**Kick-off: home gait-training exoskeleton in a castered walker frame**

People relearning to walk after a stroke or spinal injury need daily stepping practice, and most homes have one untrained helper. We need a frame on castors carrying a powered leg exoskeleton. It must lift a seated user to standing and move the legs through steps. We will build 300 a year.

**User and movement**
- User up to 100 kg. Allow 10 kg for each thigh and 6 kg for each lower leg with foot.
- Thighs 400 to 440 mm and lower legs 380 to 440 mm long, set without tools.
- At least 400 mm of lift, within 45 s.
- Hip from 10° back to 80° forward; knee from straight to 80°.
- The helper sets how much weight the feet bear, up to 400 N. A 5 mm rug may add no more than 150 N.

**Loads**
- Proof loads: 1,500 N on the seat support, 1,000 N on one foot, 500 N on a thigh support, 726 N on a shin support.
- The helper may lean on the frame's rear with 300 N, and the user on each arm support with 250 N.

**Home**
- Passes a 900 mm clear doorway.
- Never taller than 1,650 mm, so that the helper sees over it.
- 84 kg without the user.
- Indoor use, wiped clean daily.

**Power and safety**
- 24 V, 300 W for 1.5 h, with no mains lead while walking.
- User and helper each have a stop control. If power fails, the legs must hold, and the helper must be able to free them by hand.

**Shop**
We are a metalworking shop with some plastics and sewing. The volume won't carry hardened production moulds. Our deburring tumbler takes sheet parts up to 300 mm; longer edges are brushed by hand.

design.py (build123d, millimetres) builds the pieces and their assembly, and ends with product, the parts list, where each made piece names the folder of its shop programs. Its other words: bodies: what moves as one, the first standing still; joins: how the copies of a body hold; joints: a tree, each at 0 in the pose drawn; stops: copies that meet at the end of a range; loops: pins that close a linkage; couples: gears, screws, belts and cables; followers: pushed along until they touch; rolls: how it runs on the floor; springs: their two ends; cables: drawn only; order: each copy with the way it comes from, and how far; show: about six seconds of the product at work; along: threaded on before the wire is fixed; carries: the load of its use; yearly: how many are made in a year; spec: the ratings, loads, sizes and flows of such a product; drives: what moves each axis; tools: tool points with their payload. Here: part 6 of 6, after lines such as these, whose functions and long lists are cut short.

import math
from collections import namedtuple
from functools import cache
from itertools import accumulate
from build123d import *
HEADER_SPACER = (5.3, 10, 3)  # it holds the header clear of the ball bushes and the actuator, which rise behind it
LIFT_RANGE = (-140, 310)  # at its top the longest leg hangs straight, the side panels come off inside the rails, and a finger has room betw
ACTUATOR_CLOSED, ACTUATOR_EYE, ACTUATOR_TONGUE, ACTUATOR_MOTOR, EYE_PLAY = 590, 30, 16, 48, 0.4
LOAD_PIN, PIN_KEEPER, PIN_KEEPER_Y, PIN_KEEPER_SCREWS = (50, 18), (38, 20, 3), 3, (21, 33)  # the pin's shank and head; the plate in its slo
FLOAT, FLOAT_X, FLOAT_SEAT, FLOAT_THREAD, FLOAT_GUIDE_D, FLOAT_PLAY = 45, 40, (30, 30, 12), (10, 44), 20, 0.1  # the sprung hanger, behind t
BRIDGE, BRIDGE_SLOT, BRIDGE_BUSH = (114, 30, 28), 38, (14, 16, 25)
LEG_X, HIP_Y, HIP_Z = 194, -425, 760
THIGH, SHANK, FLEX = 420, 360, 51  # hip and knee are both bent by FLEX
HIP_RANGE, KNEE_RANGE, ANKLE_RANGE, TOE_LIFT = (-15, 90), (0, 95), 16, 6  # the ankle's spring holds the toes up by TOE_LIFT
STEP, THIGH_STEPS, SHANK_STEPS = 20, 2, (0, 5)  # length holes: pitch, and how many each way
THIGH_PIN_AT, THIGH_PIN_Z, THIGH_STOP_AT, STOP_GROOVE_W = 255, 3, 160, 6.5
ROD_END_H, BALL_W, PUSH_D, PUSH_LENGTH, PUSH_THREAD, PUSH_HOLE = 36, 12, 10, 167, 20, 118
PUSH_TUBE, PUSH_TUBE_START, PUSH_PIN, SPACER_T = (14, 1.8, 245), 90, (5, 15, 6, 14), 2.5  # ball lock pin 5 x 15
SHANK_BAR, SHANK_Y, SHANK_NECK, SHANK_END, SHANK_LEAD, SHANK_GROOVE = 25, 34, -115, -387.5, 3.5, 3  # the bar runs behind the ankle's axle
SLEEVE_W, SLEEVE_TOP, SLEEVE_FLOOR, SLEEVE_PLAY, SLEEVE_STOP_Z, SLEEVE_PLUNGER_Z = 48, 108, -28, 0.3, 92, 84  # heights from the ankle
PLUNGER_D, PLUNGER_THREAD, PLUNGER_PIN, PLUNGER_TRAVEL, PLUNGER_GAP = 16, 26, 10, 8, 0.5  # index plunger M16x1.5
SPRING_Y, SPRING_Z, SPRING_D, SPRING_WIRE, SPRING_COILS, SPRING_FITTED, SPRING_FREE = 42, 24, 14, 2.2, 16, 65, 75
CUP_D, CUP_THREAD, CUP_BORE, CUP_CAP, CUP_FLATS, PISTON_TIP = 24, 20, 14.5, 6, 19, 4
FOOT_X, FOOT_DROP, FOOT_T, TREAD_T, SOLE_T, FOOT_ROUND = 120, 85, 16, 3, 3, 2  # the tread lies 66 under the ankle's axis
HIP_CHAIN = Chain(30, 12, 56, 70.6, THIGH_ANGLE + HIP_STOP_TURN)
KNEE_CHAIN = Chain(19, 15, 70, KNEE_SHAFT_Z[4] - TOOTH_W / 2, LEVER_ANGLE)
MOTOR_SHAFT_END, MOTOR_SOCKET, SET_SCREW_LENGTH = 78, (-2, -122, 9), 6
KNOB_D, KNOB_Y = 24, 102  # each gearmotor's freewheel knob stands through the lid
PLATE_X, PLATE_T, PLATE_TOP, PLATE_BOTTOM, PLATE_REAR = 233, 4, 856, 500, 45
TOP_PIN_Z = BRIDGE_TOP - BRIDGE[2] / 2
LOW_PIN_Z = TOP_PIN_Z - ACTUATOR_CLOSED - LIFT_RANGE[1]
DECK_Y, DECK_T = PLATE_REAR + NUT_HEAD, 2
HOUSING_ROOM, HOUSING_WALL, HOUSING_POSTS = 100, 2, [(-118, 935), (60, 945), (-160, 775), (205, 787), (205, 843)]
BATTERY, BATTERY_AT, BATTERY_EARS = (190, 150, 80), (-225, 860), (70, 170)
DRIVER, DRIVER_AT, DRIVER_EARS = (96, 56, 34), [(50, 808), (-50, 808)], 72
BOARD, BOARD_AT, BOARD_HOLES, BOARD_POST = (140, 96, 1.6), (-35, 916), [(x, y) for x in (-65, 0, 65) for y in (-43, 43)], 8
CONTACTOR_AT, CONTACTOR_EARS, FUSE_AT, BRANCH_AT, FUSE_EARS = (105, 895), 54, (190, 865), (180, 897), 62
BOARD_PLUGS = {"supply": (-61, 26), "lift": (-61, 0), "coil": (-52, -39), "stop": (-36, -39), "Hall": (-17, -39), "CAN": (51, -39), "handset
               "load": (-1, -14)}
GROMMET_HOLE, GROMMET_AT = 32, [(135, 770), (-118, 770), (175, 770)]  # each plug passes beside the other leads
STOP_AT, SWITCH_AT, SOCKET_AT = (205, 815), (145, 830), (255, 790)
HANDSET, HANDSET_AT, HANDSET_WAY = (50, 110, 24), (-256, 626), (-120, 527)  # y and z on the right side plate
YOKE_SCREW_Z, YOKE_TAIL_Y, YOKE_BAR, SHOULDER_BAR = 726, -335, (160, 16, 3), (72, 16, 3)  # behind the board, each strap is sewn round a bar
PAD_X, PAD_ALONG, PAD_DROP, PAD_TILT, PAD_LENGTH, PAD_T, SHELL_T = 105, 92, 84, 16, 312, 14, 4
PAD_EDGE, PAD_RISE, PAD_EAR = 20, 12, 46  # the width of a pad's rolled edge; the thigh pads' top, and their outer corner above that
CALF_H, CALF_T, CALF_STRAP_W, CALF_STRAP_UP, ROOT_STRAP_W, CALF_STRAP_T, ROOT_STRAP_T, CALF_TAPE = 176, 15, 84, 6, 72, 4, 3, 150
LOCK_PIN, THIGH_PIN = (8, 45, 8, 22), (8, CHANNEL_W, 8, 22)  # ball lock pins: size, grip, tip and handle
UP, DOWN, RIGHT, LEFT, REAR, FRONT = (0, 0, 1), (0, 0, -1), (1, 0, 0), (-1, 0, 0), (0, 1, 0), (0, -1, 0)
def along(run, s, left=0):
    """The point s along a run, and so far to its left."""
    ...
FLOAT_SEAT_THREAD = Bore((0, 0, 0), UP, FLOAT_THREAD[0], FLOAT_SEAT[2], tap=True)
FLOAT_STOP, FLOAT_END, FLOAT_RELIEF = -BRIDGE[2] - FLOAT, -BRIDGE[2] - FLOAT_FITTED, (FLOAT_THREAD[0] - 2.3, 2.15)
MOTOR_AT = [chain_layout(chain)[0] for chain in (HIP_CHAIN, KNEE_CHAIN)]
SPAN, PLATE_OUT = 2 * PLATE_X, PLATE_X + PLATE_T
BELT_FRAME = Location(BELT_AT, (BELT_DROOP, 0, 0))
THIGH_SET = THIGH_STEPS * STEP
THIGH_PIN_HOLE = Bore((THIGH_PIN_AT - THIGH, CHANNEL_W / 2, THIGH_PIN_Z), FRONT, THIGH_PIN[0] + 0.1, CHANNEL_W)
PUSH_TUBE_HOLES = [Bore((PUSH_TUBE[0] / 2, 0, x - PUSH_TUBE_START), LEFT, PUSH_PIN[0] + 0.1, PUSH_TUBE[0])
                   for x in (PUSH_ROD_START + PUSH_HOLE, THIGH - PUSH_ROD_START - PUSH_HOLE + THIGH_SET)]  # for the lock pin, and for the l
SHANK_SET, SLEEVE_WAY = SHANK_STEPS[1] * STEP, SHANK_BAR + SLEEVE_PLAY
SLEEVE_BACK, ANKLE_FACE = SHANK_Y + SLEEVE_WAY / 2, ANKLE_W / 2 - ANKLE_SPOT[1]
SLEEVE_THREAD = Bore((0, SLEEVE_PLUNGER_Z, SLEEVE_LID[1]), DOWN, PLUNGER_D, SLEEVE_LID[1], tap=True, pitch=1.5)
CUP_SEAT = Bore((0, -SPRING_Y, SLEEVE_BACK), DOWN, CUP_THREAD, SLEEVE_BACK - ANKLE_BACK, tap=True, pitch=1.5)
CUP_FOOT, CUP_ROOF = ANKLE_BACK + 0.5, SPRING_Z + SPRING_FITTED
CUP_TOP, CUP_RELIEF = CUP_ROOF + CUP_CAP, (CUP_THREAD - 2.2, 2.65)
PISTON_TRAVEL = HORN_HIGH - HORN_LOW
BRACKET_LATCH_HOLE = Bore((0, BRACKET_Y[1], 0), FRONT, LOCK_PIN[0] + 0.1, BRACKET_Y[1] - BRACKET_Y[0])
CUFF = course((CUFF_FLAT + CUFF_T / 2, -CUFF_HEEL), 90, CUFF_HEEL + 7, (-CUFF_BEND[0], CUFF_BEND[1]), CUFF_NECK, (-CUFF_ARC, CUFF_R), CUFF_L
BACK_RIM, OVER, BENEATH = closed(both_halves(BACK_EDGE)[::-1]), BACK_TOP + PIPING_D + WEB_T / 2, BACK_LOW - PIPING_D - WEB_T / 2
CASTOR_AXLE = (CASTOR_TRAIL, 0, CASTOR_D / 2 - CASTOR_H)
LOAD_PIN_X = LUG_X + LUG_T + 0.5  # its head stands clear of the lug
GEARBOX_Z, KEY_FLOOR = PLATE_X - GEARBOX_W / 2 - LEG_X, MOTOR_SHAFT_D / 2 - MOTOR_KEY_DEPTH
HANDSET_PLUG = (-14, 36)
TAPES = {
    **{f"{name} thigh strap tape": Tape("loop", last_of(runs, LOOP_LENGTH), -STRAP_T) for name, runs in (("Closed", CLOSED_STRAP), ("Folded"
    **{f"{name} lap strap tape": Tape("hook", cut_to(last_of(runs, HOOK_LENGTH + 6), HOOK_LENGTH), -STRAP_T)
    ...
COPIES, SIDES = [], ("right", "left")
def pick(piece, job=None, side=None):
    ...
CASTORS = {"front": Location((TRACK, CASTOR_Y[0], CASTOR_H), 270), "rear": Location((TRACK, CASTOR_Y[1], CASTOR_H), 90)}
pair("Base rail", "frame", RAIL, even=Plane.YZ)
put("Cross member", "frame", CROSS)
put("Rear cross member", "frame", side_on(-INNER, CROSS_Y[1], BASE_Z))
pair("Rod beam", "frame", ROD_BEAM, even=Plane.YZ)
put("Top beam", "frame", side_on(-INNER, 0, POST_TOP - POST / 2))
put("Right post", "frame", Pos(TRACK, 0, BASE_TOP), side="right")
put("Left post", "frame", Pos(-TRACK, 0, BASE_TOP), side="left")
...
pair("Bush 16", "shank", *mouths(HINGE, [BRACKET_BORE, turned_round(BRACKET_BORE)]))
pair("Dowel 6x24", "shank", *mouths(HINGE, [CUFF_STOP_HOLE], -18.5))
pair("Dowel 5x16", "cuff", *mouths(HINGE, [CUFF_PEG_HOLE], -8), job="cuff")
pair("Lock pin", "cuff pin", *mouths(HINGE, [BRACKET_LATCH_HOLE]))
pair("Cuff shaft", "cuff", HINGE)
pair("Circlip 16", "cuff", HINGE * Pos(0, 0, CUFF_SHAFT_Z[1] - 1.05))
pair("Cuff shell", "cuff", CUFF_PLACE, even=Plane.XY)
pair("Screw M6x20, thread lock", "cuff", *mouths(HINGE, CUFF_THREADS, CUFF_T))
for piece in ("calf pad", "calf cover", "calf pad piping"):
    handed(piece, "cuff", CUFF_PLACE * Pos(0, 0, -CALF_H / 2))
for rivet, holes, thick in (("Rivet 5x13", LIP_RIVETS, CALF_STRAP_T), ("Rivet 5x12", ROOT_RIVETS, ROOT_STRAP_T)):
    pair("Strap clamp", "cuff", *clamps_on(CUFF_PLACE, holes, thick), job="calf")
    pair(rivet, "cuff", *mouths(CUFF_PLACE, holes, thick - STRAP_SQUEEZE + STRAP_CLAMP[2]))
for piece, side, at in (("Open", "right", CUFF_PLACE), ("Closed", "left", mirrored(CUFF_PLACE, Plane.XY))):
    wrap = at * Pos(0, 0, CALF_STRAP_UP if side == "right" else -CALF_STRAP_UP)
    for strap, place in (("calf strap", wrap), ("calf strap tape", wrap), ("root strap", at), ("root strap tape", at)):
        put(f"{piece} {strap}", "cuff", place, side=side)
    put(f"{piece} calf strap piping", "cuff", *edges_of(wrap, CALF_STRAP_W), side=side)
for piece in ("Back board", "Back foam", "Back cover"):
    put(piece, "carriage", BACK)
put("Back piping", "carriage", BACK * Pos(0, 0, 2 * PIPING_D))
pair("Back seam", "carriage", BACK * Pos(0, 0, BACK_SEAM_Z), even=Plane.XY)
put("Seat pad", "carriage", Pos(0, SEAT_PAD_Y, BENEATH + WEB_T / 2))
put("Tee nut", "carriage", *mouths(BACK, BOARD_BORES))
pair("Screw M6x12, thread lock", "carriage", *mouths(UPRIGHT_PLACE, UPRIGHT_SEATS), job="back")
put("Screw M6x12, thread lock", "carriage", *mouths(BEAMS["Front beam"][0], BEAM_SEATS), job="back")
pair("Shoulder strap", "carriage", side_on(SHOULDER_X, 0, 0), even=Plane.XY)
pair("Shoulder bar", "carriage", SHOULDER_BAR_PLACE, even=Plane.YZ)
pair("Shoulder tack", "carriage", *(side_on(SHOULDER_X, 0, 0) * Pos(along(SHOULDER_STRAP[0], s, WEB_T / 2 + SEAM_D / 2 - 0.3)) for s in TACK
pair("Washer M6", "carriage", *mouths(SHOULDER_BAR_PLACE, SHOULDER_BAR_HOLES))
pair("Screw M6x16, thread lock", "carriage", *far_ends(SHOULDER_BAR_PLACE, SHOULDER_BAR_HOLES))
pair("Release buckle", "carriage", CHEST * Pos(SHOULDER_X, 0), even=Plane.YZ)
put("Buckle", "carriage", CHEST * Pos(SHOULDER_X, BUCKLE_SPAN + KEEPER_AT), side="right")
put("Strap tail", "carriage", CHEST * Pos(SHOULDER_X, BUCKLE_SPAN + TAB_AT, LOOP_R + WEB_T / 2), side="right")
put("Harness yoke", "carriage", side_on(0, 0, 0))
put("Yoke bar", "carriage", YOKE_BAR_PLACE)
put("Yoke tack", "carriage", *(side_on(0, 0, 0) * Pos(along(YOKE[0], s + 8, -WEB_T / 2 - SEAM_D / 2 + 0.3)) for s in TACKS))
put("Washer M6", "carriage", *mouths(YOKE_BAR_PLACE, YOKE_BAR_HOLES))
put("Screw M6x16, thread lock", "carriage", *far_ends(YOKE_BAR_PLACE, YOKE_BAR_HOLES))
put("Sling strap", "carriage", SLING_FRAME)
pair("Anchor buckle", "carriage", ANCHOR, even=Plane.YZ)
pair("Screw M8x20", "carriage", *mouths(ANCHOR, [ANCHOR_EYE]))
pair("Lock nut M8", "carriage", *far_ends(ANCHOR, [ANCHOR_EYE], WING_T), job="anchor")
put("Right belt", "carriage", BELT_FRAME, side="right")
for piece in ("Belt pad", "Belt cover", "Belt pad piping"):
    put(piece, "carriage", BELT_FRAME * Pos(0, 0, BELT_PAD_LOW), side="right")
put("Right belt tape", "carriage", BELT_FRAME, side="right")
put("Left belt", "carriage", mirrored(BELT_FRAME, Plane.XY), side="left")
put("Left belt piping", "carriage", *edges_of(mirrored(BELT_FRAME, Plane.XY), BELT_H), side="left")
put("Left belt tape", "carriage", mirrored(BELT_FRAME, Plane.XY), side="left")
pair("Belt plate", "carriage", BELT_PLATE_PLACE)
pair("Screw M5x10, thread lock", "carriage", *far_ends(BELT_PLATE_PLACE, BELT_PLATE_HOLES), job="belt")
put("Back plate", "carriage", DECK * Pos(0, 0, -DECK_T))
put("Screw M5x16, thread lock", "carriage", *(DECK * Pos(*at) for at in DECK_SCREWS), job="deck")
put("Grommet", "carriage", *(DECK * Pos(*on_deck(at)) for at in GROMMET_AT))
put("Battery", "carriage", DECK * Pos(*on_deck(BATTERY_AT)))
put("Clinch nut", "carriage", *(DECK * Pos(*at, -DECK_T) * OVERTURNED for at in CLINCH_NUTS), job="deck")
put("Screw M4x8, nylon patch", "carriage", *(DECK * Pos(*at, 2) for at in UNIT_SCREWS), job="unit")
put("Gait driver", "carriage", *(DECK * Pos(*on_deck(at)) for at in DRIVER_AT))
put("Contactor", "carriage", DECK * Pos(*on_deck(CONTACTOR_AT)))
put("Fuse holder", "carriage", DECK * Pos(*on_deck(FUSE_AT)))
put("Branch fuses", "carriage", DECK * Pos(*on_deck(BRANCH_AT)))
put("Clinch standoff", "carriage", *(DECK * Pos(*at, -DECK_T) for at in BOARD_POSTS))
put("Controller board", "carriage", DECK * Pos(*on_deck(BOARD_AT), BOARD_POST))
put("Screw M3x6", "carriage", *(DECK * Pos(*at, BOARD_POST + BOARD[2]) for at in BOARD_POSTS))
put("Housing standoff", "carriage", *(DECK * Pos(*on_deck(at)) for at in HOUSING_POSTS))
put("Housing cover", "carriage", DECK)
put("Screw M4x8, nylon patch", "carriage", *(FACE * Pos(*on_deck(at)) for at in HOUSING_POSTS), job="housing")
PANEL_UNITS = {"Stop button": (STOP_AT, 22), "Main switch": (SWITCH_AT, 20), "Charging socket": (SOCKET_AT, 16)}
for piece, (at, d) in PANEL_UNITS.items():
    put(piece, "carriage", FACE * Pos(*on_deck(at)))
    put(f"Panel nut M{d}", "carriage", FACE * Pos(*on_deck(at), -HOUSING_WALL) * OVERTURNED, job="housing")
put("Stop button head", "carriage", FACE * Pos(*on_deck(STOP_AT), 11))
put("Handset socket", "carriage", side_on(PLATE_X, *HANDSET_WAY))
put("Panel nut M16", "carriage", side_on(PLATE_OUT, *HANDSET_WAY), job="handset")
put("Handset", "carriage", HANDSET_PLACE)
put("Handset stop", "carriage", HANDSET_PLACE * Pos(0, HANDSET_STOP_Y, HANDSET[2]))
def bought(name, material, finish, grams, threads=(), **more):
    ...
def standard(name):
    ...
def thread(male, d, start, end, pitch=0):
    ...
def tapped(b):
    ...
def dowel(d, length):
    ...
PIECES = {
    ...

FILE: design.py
    "Cap screw M6x35, thread lock": standard("ISO4762 M6x35"),
    "Cap screw M6x80, thread lock": standard("ISO4762 M6x80"),
    "Countersunk screw M5x16, thread lock": standard("ISO10642 M5x16"),
    "Countersunk screw M6x16, thread lock": standard("ISO10642 M6x16"),
    "Set screw M6x6, thread lock": {"bought": "ISO4026 M6x6"},
    "Set screw M6x12, thread lock": {"bought": "ISO4026 M6x12"},
    "Lock nut M8": {"bought": "ISO7040 M8"},
    "Lock nut M5": {"bought": "ISO7040 M5"},
    "Jam nut M8": {"bought": "ISO4035 M8"},
    "Washer M8": {"bought": "ISO7089 M8"},
    "Washer M6": {"bought": "ISO7089 M6"},
    "Large washer M6": bought("large or penny washer ISO7093 M6, 18 x 1.6, zinc steel", "zinc steel", "zinc steel", 3),
    "End washer": bought("heavy washer DIN 6340, 10.5 x 28 x 4, hardened", "hardened steel", "blackened steel", 17),
    "Countersunk washer": bought("countersunk shaft-end washer 25 x 4 for M6, steel", "steel", "blackened steel", 13),
    "Clamp washer": bought("heavy washer DIN 6340, 6.4 x 17 x 3, hardened", "hardened steel", "blackened steel", 5),
    "Header spacer": bought("round spacer for M5, {} x {} x {}, aluminium".format(*HEADER_SPACER), "aluminium", "black aluminium", 0.5),
    "Dowel 5x16": dowel(5, 16),
    "Dowel 6x24": dowel(6, 24),
    "Dowel 8x32": dowel(8, 32),
    "Dowel 12x16": dowel(12, 16),
    "Rivet 5x9": bought("round head rivet DIN 660 5x12, closed countersunk", "steel", "zinc steel", 3, set=True),
    "Rivet 5x12": {"bought": "RIVET 5x12"},
    "Rivet 5x13": bought("round head rivet DIN 660 5x16, closed countersunk", "steel", "zinc steel", 3, set=True),
    "Rivet 4x10": {"bought": "RIVET 4x10"},
}
for piece, entry in PIECES.items():
    if "bought" not in entry:
        entry.setdefault("folder", piece.lower().replace(" ", "_"))
PIECES["Push rod"]["threads"] = [thread(True, 8, 0, -PUSH_THREAD)]
PIECES["Spring cup"]["threads"] = [thread(True, CUP_THREAD, CUP_FOOT, SLEEVE_BACK - CUP_RELIEF[1], CUP_SEAT.pitch)]
PIECES["Sleeve lid"]["threads"] = [tapped(SLEEVE_THREAD)]
PIECES["Ankle sleeve"]["threads"] = [tapped(CUP_SEAT)]
PIECES["Spring rod"]["threads"] = [thread(True, FLOAT_THREAD[0], FLOAT_RELIEF[1], FLOAT_THREAD[1])]
PIECES["Float seat"]["threads"] = [tapped(FLOAT_SEAT_THREAD)]


def names(piece, job=None, side=None):
    return [c.name for c in pick(piece, job, side)]


def one(piece, job=None, side=None):
    return names(piece, job, side)[0]


def spot(place, side="right", *at):
    x, y, z = (place * Pos(*at or (0, 0, 0))).position
    return [x if side == "right" else -x, y, z]


def join(how, piece, to, job=None, to_job=None):
    """Each copy of piece to the nearest copy of to that belongs to the same body and side."""
    pairs = []
    for c in pick(piece, job):
        others = [o for o in pick(to, to_job) if o.body == c.body and (o.side == c.side or not (o.side and c.side))]
        if others:
            pairs.append([c.name, min(others, key=lambda o: (o.at.position - c.at.position).length).name, how])
    return pairs


def joins(how, *pairs):
    return [found for entry in pairs for found in join(how, *entry)]


POSTS, COVERED = ("Right post", "Left post"), ("Right thigh", "Left thigh", "Right calf", "Left calf", "Belt")
JOINS = [
    *joins("weld", ("Base rail", "Cross member"), ("Base rail", "Rear cross member"), ("Castor seat", "Base rail"), ("Castor socket", "Base rail"), ("Side rail", "Castor socket"),
           ("Hand loop", "Side rail"), ("Loop stay", "Side rail"), ("Loop stay", "Hand loop"),
           ("Front brace", "Side rail"), ("Front brace", "Base rail"), ("Rear brace", "Base rail"), ("Float seat", "Top beam"), ("Lift lug", "Lift beam"), ("Bush seat", "Side plate"),
           ("Rod seat", "Rod beam", "low"), ("Rod seat", "Top beam", "top"),
           ("Armrest bar", "Side plate"), ("Hip arm", "Side plate"), ("Hip housing", "Side plate"), ("Cap seat", "Hip arm"), ("Back upright", "Front beam"), ("Back upright", "Belt bracket"),
           *(("Side plate", beam) for beam in BEAMS), *((post, to) for post in POSTS for to in ("Base rail", "Rod beam", "Top beam", "Side rail", "Hand loop", "Rear brace", "Push handle"))),
    *joins("crimp", *(("Rivet nut", post, "post") for post in POSTS), *(("Rivet nut", beam, beam) for beam in BEAMS)),
    # Plugs, bushes and keys come oversize from their makers, and tee nuts have prongs. The large bearing has k5 and J7 seats, and lies between shoulders and rings.
    *joins("press", *(("Rail plug", tube, tube) for tube in PLUGGED), *(("Post plug", post) for post in POSTS), ("Upright plug", "Back upright"), ("Tee nut", "Back board"),
           ("Hip bearing outer ring", "Hip housing"), ("Hip bearing inner ring", "Knee shaft"), ("Cap bearing outer ring", "Bearing cap"), ("Hip bush", "Knee shaft"),
           ("Bridge bush", "Bridge"),
           ("Dowel 12x16", "Bearing cap"), ("Dowel 5x16", "Cap seat"), ("Dowel 5x16", "Upper thigh bar"), ("Knee pin", "Lower thigh bar"),
           ("Knee bush", "Shank bar"), ("Dowel 8x32", "Shank bar"), ("Bush 20", "Ankle housing"), ("Dowel 5x16", "Ankle housing"), ("Dowel 5x16", "Cuff shaft"),
           *((piece, f"{side.title()} cuff bracket") for piece in ("Bush 16", "Dowel 6x24") for side in SIDES),
           ("Clinch nut", "Back plate", "deck"), ("Clinch nut", "Panel liner", "liner"), ("Clinch standoff", "Back plate"), ("Motor key", "Gearmotor output")),
    *join("press", "Buckle", "Shoulder strap"),  # the webbing is threaded through it and holds by friction
    *joins("tie", ("Shoulder strap", "Release buckle"), ("Release buckle", "Harness yoke"), ("Anchor buckle", "Sling strap"),  # the webbing is looped round their bars
           ("Shoulder strap", "Shoulder bar")),
    *joins("clamp", ("Rod clamp", "Guide rod")),
    *joins("snap", ("E-clip", "Clevis pin"), ("Snap ring 78", "Hip housing"), ("Circlip 60", "Knee shaft"), ("Circlip 16", "Cuff shaft"), ("Grommet", "Back plate")),
    *joins("glue", ("Armrest pad", "Armrest bar"), ("Hip pad", "Hip guard"), ("Seat pad", "Harness yoke"), *((piece, bow[0]) for piece, bow in SLEEVE_HALVES.items()),
           ("Tread", "Footplate"), ("Sole", "Footplate"), ("Right calf cover", "Cuff shell"), ("Left calf cover", "Cuff shell"), ("Right thigh cover", "Right thigh shell"),
           ("Left thigh cover", "Left thigh shell"), ("Back foam", "Back board"), *((f"{pad} pad", f"{pad} cover") for pad in COVERED)),
    *joins("sew", ("Belt cover", "Right belt"), *((f"{pad} pad piping", f"{pad} cover") for pad in COVERED)),
    *join("glue", "Back cover", "Back board"),  # it is also turned over the board's back and stapled
    *joins("sew", ("Ankle band", "Stirrup strap"), ("Ankle band", "Heel strap"), ("Instep strap", "Ankle band"), ("Instep strap", "Toe strap"), ("Back piping", "Back cover"),
           ("Sling strap", "Harness yoke"), ("Strap tail", "Shoulder strap"), *(("Strap seam", f"{level} lap strap", level) for level in ("Upper", "Lower")),
           ("Back seam", "Back cover"), ("Shoulder tack", "Shoulder strap"), ("Yoke tack", "Harness yoke"),
           *((piece, piece.rsplit(" ", 1)[0]) for piece in PIECES if piece in TAPES or piece.endswith(("strap piping", "belt piping")))),
    *joins("rests", ("Buffer sleeve", "Rod clamp")),
    [one("Handset"), one("Side plate", side="right"), "magnet"],
]


def hinge(name, on, moves, at, axis, limits=None, **more):
    return {"name": name, "type": "hinge", "on": on, "moves": moves, "at": at, "axis": list(axis), **({"range": list(limits)} if limits else {}), **more}


def slide(*joint, **more):
    return {**hinge(*joint, **more), "type": "slide"}


JOINTS = [slide("float", "frame", "hanger", [0, 0, TOP_PIN_Z], DOWN, (0, FLOAT), after={"lift": LIFT_RANGE[1]}), slide("lift", "hanger", "carriage", [0, 0, HIP_Z], UP, LIFT_RANGE)]
ACTUATOR = [one("Actuator housing"), one("Actuator rod")]
STOPS = [{"joint": "lift", "at": end, "between": ACTUATOR} for end in LIFT_RANGE]  # its end switches stop it first
STOPS += [{"joint": "float", "at": end, "between": [one("Bridge"), one(piece)]} for end, piece in ((0, "Float seat"), (FLOAT, "Spring rod"))]
DRIVES = [{"joint": "lift", "by": ACTUATOR, "rated": 4000, "peak": 4000, "speed": 12, "brake": True}]  # its brake is the self-locking screw
# A gearmotor gives 38 N m at 10 A and 180 degrees a second; the drivers limit the hips to 14 A and the knees to 15 A, which spares the cuffs.
MOTOR_TORQUE, MOTOR_SPEED, CHAIN_EFFICIENCY, PEAKS = 38, 180, 0.97, {"hip": 1.4, "knee": 1.5}
CUFF_PIN_OUT, THIGH_PIN_OUT, ROD_PIN_OUT = (grip + tip for _, grip, tip, _ in (LOCK_PIN, THIGH_PIN, PUSH_PIN))
LOOPS, COUPLES, FOLLOWERS, SPRINGS, WHEELS = [], [], [], [], []
DOWN_THIGH, BELOW_THIGH = (tuple(Plane(THIGH_PLACE * Rot(0, 0, degrees)).x_dir) for degrees in (0, 90))
UP_THIGH = tuple(-v for v in DOWN_THIGH)
ANKLE_ENDS = (-ANKLE_RANGE - TOE_LIFT, ANKLE_RANGE - TOE_LIFT)

# The drivers also keep each shank within 90 degrees ahead of upright and 80 behind it, so that heel, index plunger and spring cup stay under the carriage.
for s in SIDES:
    shut = {f"{s} cuff latch": CUFF_PIN_OUT, f"{s} cuff": 180}  # in use the lock pin is then pushed back in
    pinned = {**shut, f"{s} thigh length": 0, f"{s} rod length": 0}
    unpinned = {**shut, "lift": LIFT_RANGE[1], f"{s} hip": 0, f"{s} knee": 0, f"{s} knee lever": 0,  # the brakes hold, and thigh and push rod slide together
                f"{s} thigh latch": THIGH_PIN_OUT, f"{s} rod latch": ROD_PIN_OUT}
    JOINTS += [
        hinge(f"{s} hip", "carriage", f"{s} thigh", spot(HIP, s), LEFT, (a - FLEX for a in HIP_RANGE), after={**pinned, "lift": LIFT_RANGE[1]}),
        slide(f"{s} thigh length", f"{s} thigh", f"{s} lower thigh", spot(THIGH_PLACE, s, THIGH_PIN_AT, 0, 0), DOWN_THIGH, (-THIGH_SET, THIGH_SET), after=unpinned,
              holds_by=[one("Thigh lock pin", side=s), one("Upper thigh bar", side=s)]),
        slide(f"{s} thigh latch", f"{s} lower thigh", f"{s} thigh pin", spot(LOWER_PLACE, s, *THIGH_PIN_HOLE.at), BELOW_THIGH, (0, THIGH_PIN_OUT), comes_out=True,
              holds_by=[one("Thigh lock pin", side=s), one("Lower thigh bar", side=s)]),
        hinge(f"{s} knee", f"{s} lower thigh", f"{s} shank", spot(KNEE, s), RIGHT, (a - FLEX for a in KNEE_RANGE), after=pinned),
        hinge(f"{s} knee lever", "carriage", f"{s} lever", spot(HIP, s), RIGHT),
        hinge(f"{s} push rod", f"{s} lever", f"{s} push rod", spot(PUSH, s), RIGHT),
        slide(f"{s} rod length", f"{s} push rod", f"{s} push tube", spot(TUBE_PLACE, s), DOWN_THIGH, (-THIGH_SET, THIGH_SET), after=unpinned,
              holds_by=[one("Rod lock pin", side=s), one("Push rod", "upper", s)], comes_out=True),
        slide(f"{s} rod latch", f"{s} push tube", f"{s} rod pin", spot(TUBE_PLACE, s, *PUSH_TUBE_HOLES[0].at), BELOW_THIGH, (0, ROD_PIN_OUT), comes_out=True,
              holds_by=[one("Rod lock pin", side=s), one("Push tube", side=s)]),
        *(hinge(f"{s} {job} motor", "carriage", f"{s} {job} motor", spot(HIP, s, x, 0, 0), axis) for job, x, axis in zip(("hip", "knee"), MOTOR_AT, (LEFT, RIGHT))),
        *(hinge(f"{s} {job} freewheel", "carriage", f"{s} {job} knob", spot(HIP, s, x, KNOB_Y, GEARBOX_Z), UP, (0, 90),
                holds_by=[one("Freewheel knob", job, s), one("Gearmotor case", job, s)]) for job, x in zip(("hip", "knee"), MOTOR_AT)),
        slide(f"{s} shank length", f"{s} shank", f"{s} sleeve", spot(SLEEVE_PLACE, s, 0, SLEEVE_PLUNGER_Z, SHANK_Y), DOWN, (k * STEP for k in SHANK_STEPS),
              after={"lift": LIFT_RANGE[1], f"{s} length latch": PLUNGER_TRAVEL}, holds_by=[one("Plunger pin", side=s), one("Shank bar", side=s)]),
        slide(f"{s} length latch", f"{s} sleeve", f"{s} length pin", spot(SLEEVE_LID_PLACE, s, *SLEEVE_THREAD.at), REAR, (0, PLUNGER_TRAVEL)),
        hinge(f"{s} ankle", f"{s} sleeve", f"{s} foot", spot(ANKLE, s), LEFT, ANKLE_ENDS),
        slide(f"{s} ankle plunger", f"{s} sleeve", f"{s} ankle plunger", spot(CUP, s, 0, 0, SPRING_Z), REAR, (0, round(PISTON_TRAVEL + 0.5))),
        hinge(f"{s} cuff", f"{s} shank", f"{s} cuff", spot(HINGE, s), (-HINGE_UP.X, 0, -HINGE_UP.Z if s == "right" else HINGE_UP.Z), (0, 180), after={f"{s} cuff latch": CUFF_PIN_OUT},
              holds_by=[one("Lock pin", side=s), one("Cuff shaft", side=s)]),
        slide(f"{s} cuff latch", f"{s} shank", f"{s} cuff pin", spot(HINGE, s, *BRACKET_LATCH_HOLE.at), REAR, (0, CUFF_PIN_OUT), comes_out=True),
    ]
    for end, at in CASTORS.items():
        JOINTS += [hinge(f"{s} {end} swivel", "frame", f"{s} {end} fork", spot(at, s), UP),
                   hinge(f"{s} {end} wheel", f"{s} {end} fork", f"{s} {end} wheel", spot(at, s, *CASTOR_AXLE), RIGHT)]
        WHEELS.append([f"{s} {end} wheel", one("Castor wheel", end, s)])
    for joint, ends, between in (("ankle", ANKLE_ENDS, ("Ankle rocker", "Ankle housing")), ("knee", [a - FLEX for a in KNEE_RANGE], ("Dowel 8x32", "Lower thigh bar")),
                                 ("thigh length", (-THIGH_SET, THIGH_SET), ("Screw M6x8, thread lock", "Upper thigh bar")),
                                 ("shank length", (0, SHANK_SET), ("Set screw M6x12, thread lock", "Shank bar")), ("ankle plunger", (0,), ("Cap screw M6x80, thread lock", "Spring cup"))):
        STOPS += [{"joint": f"{s} {joint}", "at": end, "between": [one(piece, side=s) for piece in between]} for end in ends]
    STOPS.append({"joint": f"{s} cuff", "at": 180, "between": [one("Dowel 5x16", "cuff", s), one("Dowel 6x24", side=s)]})
    LOOPS.append({"between": [f"{s} push tube", f"{s} shank"], "at": spot(PUSH, s, THIGH, 0, 0), "axis": list(RIGHT)})
    for job, joint, chain, more in (("hip", "hip", HIP_CHAIN, {}), ("knee", "knee lever", KNEE_CHAIN, {"with": f"{s} hip"})):
        ratio = chain.teeth / chain.motor_teeth
        rated = int(MOTOR_TORQUE * ratio * CHAIN_EFFICIENCY)
        COUPLES.append({"follows": f"{s} {job} motor", "drive": f"{s} {joint}", "between": [one(f"{job.title()} motor sprocket", side=s), one(f"{job.title()} sprocket", side=s)],
                        "belt": one(f"{job.title()} chain", side=s)})
        DRIVES.append({"joint": f"{s} {job}", "by": [one("Gearmotor case", job, s), one("Gearmotor output", job, s)], "rated": rated, "peak": round(PEAKS[job] * rated),
                       "speed": round(MOTOR_SPEED / ratio), "brake": True, **more})
    FOLLOWERS.append({"joint": f"{s} ankle plunger", "between": [one("Ankle plunger", side=s), one("Ankle rocker", side=s)], "toward": -1})
    SPRINGS.append({"copy": one("Ankle spring", side=s), "from": [f"{s} ankle plunger", spot(CUP, s, 0, 0, SPRING_Z)], "to": [f"{s} sleeve", spot(CUP, s, 0, 0, CUP_ROOF)]})
    SPRINGS.append({"copy": one("Float spring", side=s), "from": ["hanger", spot(SPRING_ROD, s, 0, 0, -BRIDGE[2])], "to": ["frame", spot(SPRING_ROD, s, 0, 0, FLOAT_END)]})


def fit(pieces, travel, way=None, job=None, side=None):
    """The steps that put in the copies of a piece, or of the pieces of one bought unit. They come along their own z, or from way, which holds for the right."""
    steps = []
    for unit in zip(*(pick(piece, job, side) for piece in pieces.split(" + "))):
        heading = Plane(unit[0].at).z_dir if way is None else Vector(way[0] * (-1 if unit[0].side == "left" else 1), *way[1:])
        step = {"put": [c.name for c in unit], "from": [round(v, 5) for v in heading], "travel": travel}
        if steps and len(unit) == 1 and steps[-1]["from"] == step["from"]:
            steps[-1]["put"] += step["put"]
        else:
            steps.append(step)
    return steps


def laid(*pieces, side=None, how="wound"):
    """Straps and piping are limp: they are laid in place, and then sewn, riveted or screwed"""
    return [{"put": [name], "in_place": how} for piece in pieces for name in names(piece, side=side)]


def group(name, steps, travel, way, side=None):
    first = {"put": steps[0]["put"]}
    return [{"group": name, "steps": [first, *steps[1:]]}, {"put": [f"@{name}"], "from": [way[0] * (-1 if side == "left" else 1), *way[1:]], "travel": travel}]


def upholstered(pad, travel, way):
    """The cover is wrapped round its foam and sewn shut along the piping; then the cushion goes in."""
    return group(f"{pad.lower()} cushion", [*fit(f"{pad} pad", 0), *laid(f"{pad} cover", f"{pad} pad piping")], travel, way)


def rod_steps(job, s):
    way = DOWN_THIGH if job == "upper" else UP_THIGH
    rod = [*fit("Push rod", 0, job=job, side=s), *fit("Jam nut M8", 25, tuple(-v for v in way), job, s)]
    return [*fit("Rod end body + Rod end ball", 0, job=job, side=s), *group(f"{s} {job} rod", rod, 20, way)]


def eye_steps(job, steps, spacer, screw, s):
    return [*fit(spacer, 10, side=s), *group(f"{s} {job} eye", steps, 20, RIGHT, s), *fit(screw, 45, side=s)]


def hub_steps(s):
    return [*fit("Knee shaft", 0, side=s), *fit("Hip bush", 25, side=s), *fit("Knee lever", 10, LEFT, side=s), *fit("Countersunk screw M5x16, thread lock", 20, job="lever", side=s),
            *eye_steps("upper", rod_steps("upper", s), "Rod end spacer", "Screw M8x35", s), *fit("Lock nut M8", 15, job="lever", side=s)]


def thigh_steps(s):
    return [*fit("Hip shaft", 0, side=s), *fit("Upper thigh bar", 25, LEFT, side=s), *fit("Dowel 5x16", 25, LEFT, "thigh", s),
            *fit("Countersunk screw M6x16, thread lock", 25, job="thigh", side=s), *fit("Hip guard", 10, LEFT, side=s), *fit("Screw M4x8, nylon patch", 12, job="guard", side=s),
            *fit("Hip pad", 10, LEFT, side=s), *fit("Thrust washer", 100, job="inner", side=s)]


def cap_steps(s):
    return [*fit("Bearing cap", 0, side=s), *fit("Cap bearing outer ring + Cap bearing inner ring", 20, side=s), *fit("Dowel 12x16", 20, side=s)]


def float_steps(s):
    rod = [*fit("Spring rod", 0, side=s), *fit("End washer", 10, job="float", side=s), *fit("Screw M8x16, thread lock", 20, job="float", side=s), *fit("Float spring", 250, side=s)]
    return group(f"{s} float", rod, 130, DOWN)


def foot_steps(s):
    cup = [*fit("Spring cup", 0, side=s), *fit("Ankle spring", 75, FRONT, side=s), *fit("Ankle plunger", 15, FRONT, side=s), *fit("Cap screw M6x80, thread lock", 85, side=s)]
    up = Plane(FOOT).z_dir
    shoe = [*fit("Footplate", 0, side=s), *fit("Tread", 10, tuple(up), side=s), *laid("Heel strap", "Stirrup strap", "Toe strap", "Toe strap loop", "Toe strap hook", side=s),
            *fit("Rivet 4x10", 15, side=s), *fit("Sole", 10, tuple(-up), side=s), *laid("Ankle band", "Ankle band loop", "Ankle band hook", "Instep strap", side=s)]
    return [*fit("Ankle housing", 0, side=s), *fit("Bush 20", 20, side=s), *fit("Dowel 5x16", 12, job="ankle", side=s), *fit("Ankle rocker", 35, REAR, side=s),
            *fit("Ankle axle", 60, LEFT, side=s), *fit("Axle ring", 22, side=s), *fit("End washer", 10, job="ankle", side=s), *fit("Screw M8x16, thread lock", 20, job="ankle", side=s),
            *fit("Ankle sleeve", 15, side=s), *fit("Cap screw M5x40, thread lock", 45, side=s), *fit("Sleeve lid", 10, side=s), *fit("Cap screw M5x20, thread lock", 25, side=s),
            *group(f"{s} spring cup", cup, 55, REAR), *fit("Foot hanger", 12, LEFT, side=s), *fit("Countersunk washer", 10, job="hanger", side=s),
            *fit("Countersunk screw M6x16, thread lock", 20, job="hanger", side=s), *group(f"{s} shoe", shoe, 20, LEFT, s), *fit("Screw M8x25, thread lock", 30, side=s)]


def cuff_steps(s):
    calf, root = (f"{'Open' if s == 'right' else 'Closed'} {strap} strap" for strap in ("calf", "root"))
    return [*fit(f"{s.title()} cuff bracket", 0), *fit("Bush 16", 20, side=s), *fit("Dowel 6x24", 22, side=s), *fit("Cuff shaft", 65, side=s), *fit("Dowel 5x16", 12, job="cuff", side=s),
            *fit("Circlip 16", 10, tuple(-HINGE_UP), side=s), *fit("Lock pin", 60, side=s), *fit("Cuff shell", 62, tuple(CUFF_UP), side=s), *fit("Screw M6x20, thread lock", 25, side=s),
            *laid(calf, f"{calf} piping", f"{calf} tape", root, f"{root} tape"), *fit("Strap clamp", 3, job="calf", side=s), *fit("Rivet 5x12", 4, side=s), *fit("Rivet 5x13", 4, side=s),
            upholstered(f"{s.title()} calf", 0, UP)[0], {"put": [f"@{s} calf cushion"], "path": [[0, -10, 0], spot(Pos(CUFF_UP * CALF_H), s)]}]


def trough_steps(s):
    straps = ["Folded thigh strap", "Folded lap strap"] if s == "right" else ["Closed thigh strap", "Upper lap strap", "Lower lap strap"]
    trough = Plane(TROUGH)
    return [*fit(f"{s.title()} thigh shell", 20, LEFT), *fit("Countersunk screw M5x16, thread lock", 20, job="shell", side=s),
            *laid(*(strap + trim for trim in ("", " piping", " tape") for strap in straps)), *laid("Strap seam", side=s), *fit("Strap clamp", 3, job="thigh", side=s),
            *fit("Rivet 5x9", 4, side=s), *upholstered(f"{s.title()} thigh", PAD_LENGTH + PAD_EAR, tuple(trough.z_dir))]


def leg_steps(s):
    tube = [*rod_steps("lower", s), *fit("Push tube", 110, UP_THIGH, side=s), *fit("Screw M5x25", 30, side=s), *fit("Lock nut M5", 15, side=s)]
    plunger = [*fit("Plunger body + Plunger pin", 0, side=s), *fit("Plunger nut", 30, FRONT, side=s)]
    bushes = [{"put": [c.name], "path": [list(Plane(c.at).z_dir * 8.1), [0, 0, 45]]} for c in pick("Knee bush", side=s)]
    return [*fit("Shank bar", 0, side=s), *bushes, *fit("Lower thigh bar", 80, UP_THIGH, side=s), *fit("Knee pin", 45, LEFT, side=s),
            *fit("Dowel 8x32", 36, side=s), *fit("Large washer M6", 10, job="knee pin", side=s),
            *fit("Screw M6x12, thread lock", 15, job="knee pin", side=s), *eye_steps("lower", tube, "Lug spacer", "Screw M8x40, thread lock", s), *trough_steps(s),
            *group(f"{s} cuff", cuff_steps(s), 30, RIGHT, s), *fit("Screw M6x35, thread lock", 40, job="cuff", side=s),
            *group(f"{s} foot", foot_steps(s), 150, DOWN), *fit("Set screw M6x12, thread lock", 16, side=s), *group(f"{s} plunger", plunger, 25, REAR)]


def liner_steps(s):
    return [*fit("Panel liner", 0, side=s), *fit("Clinch nut", 10, job="liner", side=s), *fit("Short standoff", 12, side=s), *fit("Side bow", 10, RIGHT, side=s),
            *fit("Screw M4x8, nylon patch", 12, job="bow", side=s)]


def side_steps(s):
    return [*group(f"{s} liner", liner_steps(s), 15, RIGHT, s), *fit("Screw M4x6, nylon patch", 12, side=s),
            *fit("Hip bearing outer ring + Hip bearing inner ring", 25, side=s), *fit("Snap ring 78", 15, side=s), *group(f"{s} hub", hub_steps(s), 45, LEFT, s),
            *fit("Circlip 60", 25, side=s), *fit("Knee sprocket", 40, side=s),
            *fit("Countersunk screw M5x16, thread lock", 20, job="sprocket", side=s), *group(f"{s} thigh", thigh_steps(s), 100, LEFT, s),
            *fit("Thrust washer", 50, job="outer", side=s), *fit("Hip sprocket", 50, side=s), *laid("Knee chain", "Hip chain", side=s, how="opened"),
            *fit("Dowel 5x16", 15, job="cap", side=s), *group(f"{s} cap", cap_steps(s), 35, RIGHT, s), *fit("Screw M8x16, thread lock", 20, job="cap", side=s),
            *fit("Countersunk washer", 10, job="hip", side=s), *fit("Countersunk screw M6x16, thread lock", 20, job="hip", side=s), *group(f"{s} leg", leg_steps(s), 200, DOWN_THIGH),
            *fit("Screw M6x8, thread lock", 12, side=s), *fit("Thigh lock pin", 62, side=s), *fit("Rod lock pin", 25, side=s),
            *fit("Cover standoff", 12, side=s), *fit(f"{s.title()} side panel", 50, RIGHT),
            *fit("Screw M4x8, nylon patch", 12, job="side panel", side=s)]


BACK_STEPS = [*fit("Back board", 0), *fit("Tee nut", 12), *fit("Back foam", 10), *fit("Back cover", 45), *fit("Release buckle", 10), *fit("Buckle", 10),
              *laid("Back piping", "Back seam", "Shoulder strap", "Shoulder tack", "Harness yoke", "Yoke tack", "Strap tail"), *fit("Washer M6", 10, REAR),
              *fit("Yoke bar", YOKE_BAR[0], RIGHT), *fit("Shoulder bar", SHOULDER_BAR[0], RIGHT), *fit("Screw M6x16, thread lock", 20)]
DECK_STEPS = [*fit("Back plate", 0), *fit("Clinch nut", 10, job="deck"), *fit("Clinch standoff", 15, FRONT), *fit("Grommet", 10), *fit("Battery", 10), *fit("Gait driver", 10),
              *fit("Contactor", 10), *fit("Fuse holder", 10), *fit("Branch fuses", 10), *fit("Screw M4x8, nylon patch", 10, job="unit"),
              *fit("Controller board", 10), *fit("Screw M3x6", 10), *fit("Housing standoff", 12)]
COVER_STEPS = [*fit("Housing cover", 0), *fit("Stop button + Stop button head", 50), *fit("Main switch", 25), *fit("Charging socket", 25),
               *(step for _, d in PANEL_UNITS.values() for step in fit(f"Panel nut M{d}", 50, job="housing"))]
CARRIAGE_STEPS = [
    *fit("Side plate", 0, side="right"), *(step for beam in BEAMS for step in fit(beam, 20, LEFT)), *fit("Side plate", 20, RIGHT, side="left"), *fit("Bush seat", 20, RIGHT),
    *fit("Hip housing", 25), *fit("Hip arm", 20, RIGHT), *fit("Cap seat", 20), *fit("Back upright", 20), *fit("Belt bracket", 110, REAR), *fit("Armrest bar", 20),
    *fit("Lift lug", 30, FRONT),
    *(step for beam in BEAMS for step in fit("Rivet nut", 15, job=beam)), *fit("Upright plug", 15), *fit("Handset socket", 40, LEFT), *fit("Panel nut M16", 40, job="handset"),
    *fit("Ball bush", 65), *fit("Screw M5x16, thread lock", 70, job="bush"),
    *({"put": step["put"], "path": [[75 * step["from"][0], 0, 0], [0, 0, 400]]} for step in fit("Gearmotor case + Gearmotor output + Freewheel knob", 0, LEFT)),
    *fit("Washer M8", 10), *fit("Screw M8x16, thread lock", 20, job="motor"), *fit("Motor key", 10),
    *fit("Hip motor sprocket", 65, RIGHT), *fit("Knee motor sprocket", 60, RIGHT), *fit("Set screw M6x6, thread lock", 12),
    *fit("Actuator housing + Actuator rod", 420, UP), *fit("Load pin", 55), *fit("Pin keeper", 10, REAR), *fit("Screw M5x10, thread lock", 15, job="keeper"),
    *fit("Front panel", 30, DOWN), *fit("Screw M5x16, thread lock", 20, job="panel"), *fit("Lid", 570, UP), *fit("Screw M4x8, nylon patch", 12, job="lid"), *fit("Armrest pad", 10),
    *group("bridge", [*fit("Bridge", 0), *fit("Bridge bush", 30)], 35, UP), *fit("Clevis pin", 40), *fit("E-clip", 15, tuple(-Plane(pick("E-clip")[0].at).x_dir)),
    *(step for s in SIDES for step in side_steps(s)), *fit("Anchor buckle", 15), *fit("Screw M8x20", 25), *fit("Lock nut M8", 15, job="anchor"),
    *laid("Left belt", "Right belt", "Left belt piping", "Left belt tape", "Right belt tape"), *upholstered("Belt", 140, tuple(-Plane(BELT_FRAME).y_dir)),
    *fit("Belt plate", 10), *fit("Screw M5x10, thread lock", 15, job="belt")]
ORDER = [
    {"put": names("Rear cross member")}, *fit("Base rail", 20, RIGHT), *fit("Cross member", 10, DOWN), *fit("Castor seat", 10, DOWN), *fit("Right post", 20), *fit("Left post", 20),
    *fit("Rod beam", 50, REAR), *fit("Top beam", 50, UP), *fit("Rod seat", 10, UP, "low"), *fit("Rod seat", 10, DOWN, "top"), *fit("Float seat", 20, DOWN),
    *fit("Castor socket", 20, FRONT), *fit("Side rail", 25, UP), *fit("Loop stay", 20), *fit("Hand loop", 20, UP), *fit("Front brace", 20, REAR), *fit("Rear brace", 40, RIGHT),
    *fit("Push handle", 20, REAR), *fit("Rivet nut", 15, job="post"), *fit("Rail plug", 15), *fit("Post plug", 15), *fit("Castor head + Castor fork + Castor wheel", 30, DOWN),
    *fit("Rod clamp", 10, UP, "low"), *fit("Rod clamp", 10, DOWN, "top"), *fit("Clamp washer", 10), *fit("Cap screw M6x35, thread lock", 40, job="seat"),
    *fit("Buffer sleeve", 10), *group("carriage", CARRIAGE_STEPS, 750, FRONT), *(step for s in SIDES for step in float_steps(s)), *fit("Guide rod", 1270),
    *fit("Cap screw M6x35, thread lock", 40, job="pinch"), group("back pad", BACK_STEPS, 0, UP)[0], {"put": ["@back pad"], "path": [[0, -12, 0], [0, 0, 480]]},
    *fit("Screw M6x12, thread lock", 40, job="back"), *laid("Sling strap"), *fit("Seat pad", 10),
    *group("electrics", DECK_STEPS, 30, REAR), *fit("Screw M5x16, thread lock", 20, job="deck"), *group("housing cover", COVER_STEPS, 110, REAR),
    *fit("Screw M4x8, nylon patch", 12, job="housing"), *fit("Handset + Handset stop", 10), *fit("Header spacer", 10), *fit("Header", 50, FRONT),
    *fit("Screw M5x16, thread lock", 20, job="header"), *(step for piece in SLEEVE_HALVES for step in fit(piece, 20))]


def both(**values):
    return {f"{s} {joint.replace('_', ' ')}": value for joint, value in values.items() for s in SIDES}


# The pelvis glides level and the knees give, so the lift stands still while the user walks. The stance foot lies flat and pushes the frame along; the other swings toes up.
# Only the floor, under toe or heel, turns an ankle from where its spring holds it.
WALK_DROP, PACE, TOE_AND_HEEL = 767, 35, (160, 90)  # from hip to ankle; for each phase; the sole's reach from the ankle
GAIT = [*((PACE * (4 - k), 0) for k in range(9)), (-178, 12), (-255, 40), (-250, 90), (-140, 108), (-10, 78), (120, 42), (172, 18)]  # the ankle, ahead of the hip and above its stance


def leg_at(side, ahead, raised):
    reach = math.hypot(ahead, WALK_DROP - raised)
    knee = 180 - math.degrees(math.acos((THIGH ** 2 + SHANK ** 2 - reach ** 2) / (2 * THIGH * SHANK)))
    hip = math.degrees(math.asin(ahead / reach) + math.asin(SHANK * math.sin(math.radians(knee)) / reach))
    toe, heel = (math.degrees(math.atan(raised / stud)) for stud in TOE_AND_HEEL)
    ankle = min(max(TOE_LIFT, knee - hip - toe), knee - hip + heel)
    return {f"{side} hip": round(hip - FLEX, 2), f"{side} knee": round(knee - FLEX, 2), f"{side} ankle": round(ankle - TOE_LIFT, 2), f"{side} thigh length": 0, f"{side} rod length": 0}


def stride(phase):
    return {**leg_at("right", *GAIT[phase % len(GAIT)]), **leg_at("left", *GAIT[(phase + len(GAIT) // 2) % len(GAIT)])}


SHOW = [{"move": both(cuff_latch=CUFF_PIN_OUT), "seconds": 0.2}, {"move": both(cuff=180), "seconds": 0.8}, {"move": both(cuff_latch=0), "seconds": 0.2},
        {"move": {"lift": 210}, "seconds": 1}, {"move": stride(0), "seconds": 0.8}, {"move": {"lift": WALK_DROP + FOOT_DROP + SOLE_T - HIP_Z + 0.5}, "seconds": 0.6},
        *({"move": {**stride(phase), "roll": phase * PACE}, "seconds": 0.15, "steady": True} for phase in range(1, 3 * len(GAIT) // 2 + 1))]


def lead(d, colour, *corners):
    """A cable on the carriage: straight between the corners, and round each with a bend of over three diameters."""
    points = [Vector(c) for c in corners]
    ways = [(b - a).normalized() for a, b in zip(points, points[1:])]
    marks = [(points[0], ways[0])]
    for at, before, after in zip(points[1:], ways, ways[1:]):
        back = 3.2 * d * math.tan(math.radians(before.get_angle(after)) / 2)
        marks += [(at - before * back, before), (at + after * back, after)]
    marks.append((points[-1], ways[-1]))
    return {"d": d, "finish": f"{colour} rubber", "through": [["carriage", [round(v, 1) for v in at], [round(v, 3) for v in way]] for at, way in marks]}


def terminal(at, dx, dz, height):
    return at[0] + dx, DECK_Y + DECK_T + height, at[1] + dz


def jumper(d, colour, start, height, end, *by):
    """A lead that rises from one terminal, runs at that height over the back plate, and drops to another."""
    y = DECK_Y + DECK_T + height
    return lead(d, colour, start, (start[0], y, start[2]), *((x, y, z) for x, z in by), (end[0], y, end[2]), end)


def socket(side, column, row):
    return terminal(DRIVER_AT[SIDES.index(side)], (1 if side == "right" else -1) * (7.5 + 15 * (column - 3)), 18 * row, DRIVER[2] + 8)


PLUG = {name: terminal(BOARD_AT, -x, y, BOARD_POST + BOARD[2]) for name, (x, y) in BOARD_PLUGS.items()}
PLUS, MINUS, CHARGE, SENSE = (terminal(BATTERY_AT, BATTERY[0] / 2 + 8, dz, 64) for dz in (8, -8, -24, 24))
FUSE_IN, FUSE_OUT = (terminal(FUSE_AT, dx, 0, 22) for dx in (-15, 15))
CONTROL_OUT, CONTROL_IN, LIFT_IN, LIFT_OUT = (terminal(BRANCH_AT, dx, dz, 22) for dz in (-6, 6) for dx in (-15, 15))
RELAY_OUT, RELAY_IN, COIL = terminal(CONTACTOR_AT, -10, 0, 54), terminal(CONTACTOR_AT, 10, 0, 54), terminal(CONTACTOR_AT, 0, 14, 46)
SWITCH_IN, SWITCH_OUT = (terminal(SWITCH_AT, dx, 0, HOUSING_ROOM + HOUSING_WALL - 18) for dx in (4, -4))
STOP_END, CHARGE_END = terminal(STOP_AT, 0, 0, HOUSING_ROOM + HOUSING_WALL - 47), terminal(SOCKET_AT, 0, 0, HOUSING_ROOM + HOUSING_WALL - 18)


def motor_cables(side):
    way, (gx, gz) = (1 if side == "right" else -1), GROMMET_AT[SIDES.index(side)]
    for k, x in enumerate(MOTOR_AT):
        y, z = HIP_Y + x + MOTOR_SOCKET[0], HIP_Z + MOTOR_SOCKET[1]
        for d, across_box, dx, dz, low, column, high in ((6.5, -1, (3.4, -3.4)[k], 0, 612 - 32 * k, 5 - 2 * k, 112 + 9 * k), (4.5, 1, 0, (4.7, -4.7)[k], 596 - 34 * k, 2 - 2 * k, 130 + 7 * k)):
            start, run, end = way * (LEG_X + GEARBOX_Z + across_box * MOTOR_SOCKET[2]), gx + way * dx, socket(side, column, -1)
            yield lead(d, "black", (start, y, z), (start, y, low), (run, y, low), (run, -20 - 2 * dz, low), (run, -20 - 2 * dz, gz + dz), (run, high, gz + dz), (end[0], high, end[2]), end)

# Supply: a 24 V 25 Ah pack (60 A, 100 A for 10 s, with its own protection and thermistor), charged at 29.4 V 4 A through the charging socket; a 60 A fuse at its plus.
# 24 V drive rail, 46 A rated and 64 A at most, 10 mm2: fuse and contactor; then each gait driver by its own pair of 6 mm2, and a branch of 1.5 mm2 behind a 10 A fuse
#   to the board's lift relays. The board switches 33 ohms onto the drivers for 0.5 s at most, behind a resettable fuse of 0.2 A, closes the contactor only if
#   the rail has then risen, and reads the contactor's auxiliary contact.
# 24 V control rail, 1 A, 0.75 mm2 behind a 2 A fuse: main switch, controller board, which makes 5 V 0.5 A (CAN, Hall sensors, load pin) and 3.3 V 0.1 A (controller, keys).
# Hip and knee motors, 10 A rated and 15 A at most each: one channel of that side's gait driver, by a 6.5 mm cable with three phases and the brake's pair.
# Their motor and output encoders: the same driver's inputs, by a 4.5 mm screened cable. The drivers release the brakes, and hang on the board's CAN bus.
# Lift motor, 6 A: two reversing relays on the board, behind a 10 A fuse; its end switches lie in its own leads, and its Hall sensors come in on the Hall plug.
# Load pin, under the lift: the board's load plug. It gives the weight that hangs on the float's springs. The lowering stops when the soles bear the share that was set,
#   400 N at most, which one knee holds at its rated torque.
# The stop buttons on the housing and the handset have two contacts each. One pair lies in series with the contactor's coil, and cuts all five drives; the other feeds the
#   drivers' safe-torque-off inputs, by the fourth core of the CAN cable. The main switch opens both. The brakes then close, and the freewheel knobs free the legs.
# Every motor rides on the carriage, so no cable crosses a joint; only the handset's cord moves. There is no fan.
GX, GZ = GROMMET_AT[2]
CABLES = [
    lead(6, "red", PLUS, (FUSE_IN[0], PLUS[1], FUSE_IN[2]), FUSE_IN),
    jumper(6, "red", FUSE_OUT, 76, RELAY_IN),
    jumper(4.5, "red", RELAY_OUT, 84, socket("right", 5, 1)),
    jumper(4.5, "red", RELAY_OUT, 98, socket("left", 1, 1)),
    *(lead(4.5, "black", MINUS, (end[0], MINUS[1], end[2]), end) for end in (socket("left", 5, 1), socket("right", 2, 1))),
    jumper(4, "red", FUSE_OUT, 48, CONTROL_IN),
    lead(2.5, "red", CONTROL_OUT, (CONTROL_OUT[0], 95, CONTROL_OUT[2]), (SWITCH_IN[0], 95, SWITCH_IN[2]), SWITCH_IN),
    lead(2.5, "red", SWITCH_OUT, (SWITCH_OUT[0], 119, SWITCH_OUT[2]), (PLUG["supply"][0], 119, PLUG["supply"][2]), PLUG["supply"]),
    jumper(4, "red", RELAY_OUT, 70, LIFT_IN, (120, 918)),
    jumper(3, "red", LIFT_OUT, 40, PLUG["supply"], (120, 928)),
    lead(3, "black", SENSE, (PLUG["supply"][0], SENSE[1], PLUG["supply"][2]), PLUG["supply"]),
    jumper(3.5, "grey", COIL, 90, PLUG["coil"]),
    lead(3.5, "grey", STOP_END, (STOP_END[0], 84, STOP_END[2]), (150, 84, 850), (PLUG["stop"][0], 84, 850), (PLUG["stop"][0], 84, PLUG["stop"][2]), PLUG["stop"]),
    jumper(3.5, "purple", PLUG["CAN"], 56, socket("left", 0, 1)),
    jumper(3.5, "purple", socket("left", 3, 1), 84, socket("right", 3, 1)),
    lead(4.5, "black", CHARGE_END, (CHARGE_END[0], 70, CHARGE_END[2]), (232, 70, 815), (180, 70, 815), (160, 112, 795), (120, 138, 808), (-60, 138, 808), (-90, CHARGE[1], CHARGE[2]), CHARGE),
    *(cable for s in SIDES for cable in motor_cables(s)),
    *(lead(d, "black", (26, -ACTUATOR_MOTOR, z), (100, -ACTUATOR_MOTOR, z), (100, 8, z), (GX + dx, 8, z), (GX + dx, 8, GZ + dz), (GX + dx, high, GZ + dz), (100, high, 862),
           (PLUG[plug][0], high, PLUG[plug][2]), PLUG[plug]) for d, z, dx, dz, high, plug in ((6, LOW_PIN_Z + 44, -3.6, 0, 126, "lift"), (4, LOW_PIN_Z + 58, 2, 4.4, 142, "Hall"))),
    lead(3.5, "grey", (LOAD_PIN_X + LOAD_PIN[1], 0, LOW_PIN_Z), (57, 0, LOW_PIN_Z), (57, 0, 575), (GX - 8, 0, 575), (GX - 8, -6, GZ - 60), (GX - 4, -6, GZ + 8), (GX - 4, 108, GZ + 8),
         (125, 108, 856), (PLUG["load"][0], 108, PLUG["load"][2]), PLUG["load"]),
    lead(5, "black", (PLATE_OUT + 12, HANDSET_AT[0], HANDSET_AT[1] - HANDSET[1] / 2), (PLATE_OUT + 12, HANDSET_AT[0], 545), (PLATE_OUT + 60, HANDSET_WAY[0] - 100, HANDSET_WAY[1]),
         (PLATE_OUT + 60, *HANDSET_WAY), (PLATE_X + HANDSET_PLUG[1], *HANDSET_WAY)),
    lead(5, "black", (PLATE_X + HANDSET_PLUG[0], *HANDSET_WAY), (198, *HANDSET_WAY), (198, HANDSET_WAY[0], 560), (150, HANDSET_WAY[0], 560), (150, 28, 560), (GX + 2.6, 28, 680),
         (GX + 2.6, 28, GZ - 3.4), (GX + 2.6, 134, GZ - 3.4), (100, 134, 850), (PLUG["handset"][0], 134, PLUG["handset"][2]), PLUG["handset"]),
]

# The lift is rated for the whole user, who sits in the yoke. Each leg's drives also move that user's thigh, and shank with foot.
USER_KG, THIGH_KG, SHANK_KG, SHANK_MIDDLE, BALL_OF_FOOT = 100, 10, 6, 264, 130
LEG_LOADS = [load for s in SIDES for load in ({"on": one(f"{s.title()} thigh pad"), "at": spot(TROUGH, s, 0, PAD_T, PAD_LENGTH / 3), "payload_kg": THIGH_KG},
                                              {"on": one("Shank bar", side=s), "at": spot(KNEE, s, 0, -SHANK_MIDDLE, 0), "payload_kg": SHANK_KG})]
PROOF_LOADS = [{"on": one("Footplate", side="right"), "newtons": 1000, "way": list(DOWN), "at": spot(FOOT, "right", 0, -BALL_OF_FOOT, FOOT_T)},
               {"on": one("Right thigh shell"), "newtons": 500, "way": list(DOWN), "at": spot(TROUGH, "right", 0, SHELL_T / 2, PAD_LENGTH / 2)},
               {"on": one("Cuff shell", side="right"), "newtons": 726, "way": list(REAR), "at": spot(CUFF_PLACE, "right", *along(CUFF[3], CUFF[3].length / 2))},
               {"on": one("Harness yoke"), "newtons": 1500, "way": list(DOWN), "at": [0, HIP_Y, BENEATH]}]

product = {
    "name": "Gait-training exoskeleton in a castered frame",
    "yearly": 300,
    "pieces": PIECES,
    "bodies": {body: [c.name for c in COPIES if c.body == body] for body in dict.fromkeys(c.body for c in COPIES)},
    "joins": JOINS,
    "joints": JOINTS,
    "stops": STOPS,
    "loops": LOOPS,
    "couples": COUPLES,
    "followers": FOLLOWERS,
    "springs": SPRINGS,
    "drives": DRIVES,
    "rolls": {"along": list(FRONT), "wheels": WHEELS},
    "tools": [{"on": one("Harness yoke"), "at": [0, HIP_Y, HIP_Z], "payload_kg": USER_KG}, *LEG_LOADS],
    "carries": [{"on": names("Belt bracket"), "newtons": 1000}, {"on": names("Harness yoke"), "newtons": 1000}],
    "cables": CABLES,
    "order": ORDER,
    "show": SHOW,
    "spec": {"grams": 84000, "volts": 24, "watts": 300, "run_hours": 1.5, "loads": PROOF_LOADS},
}
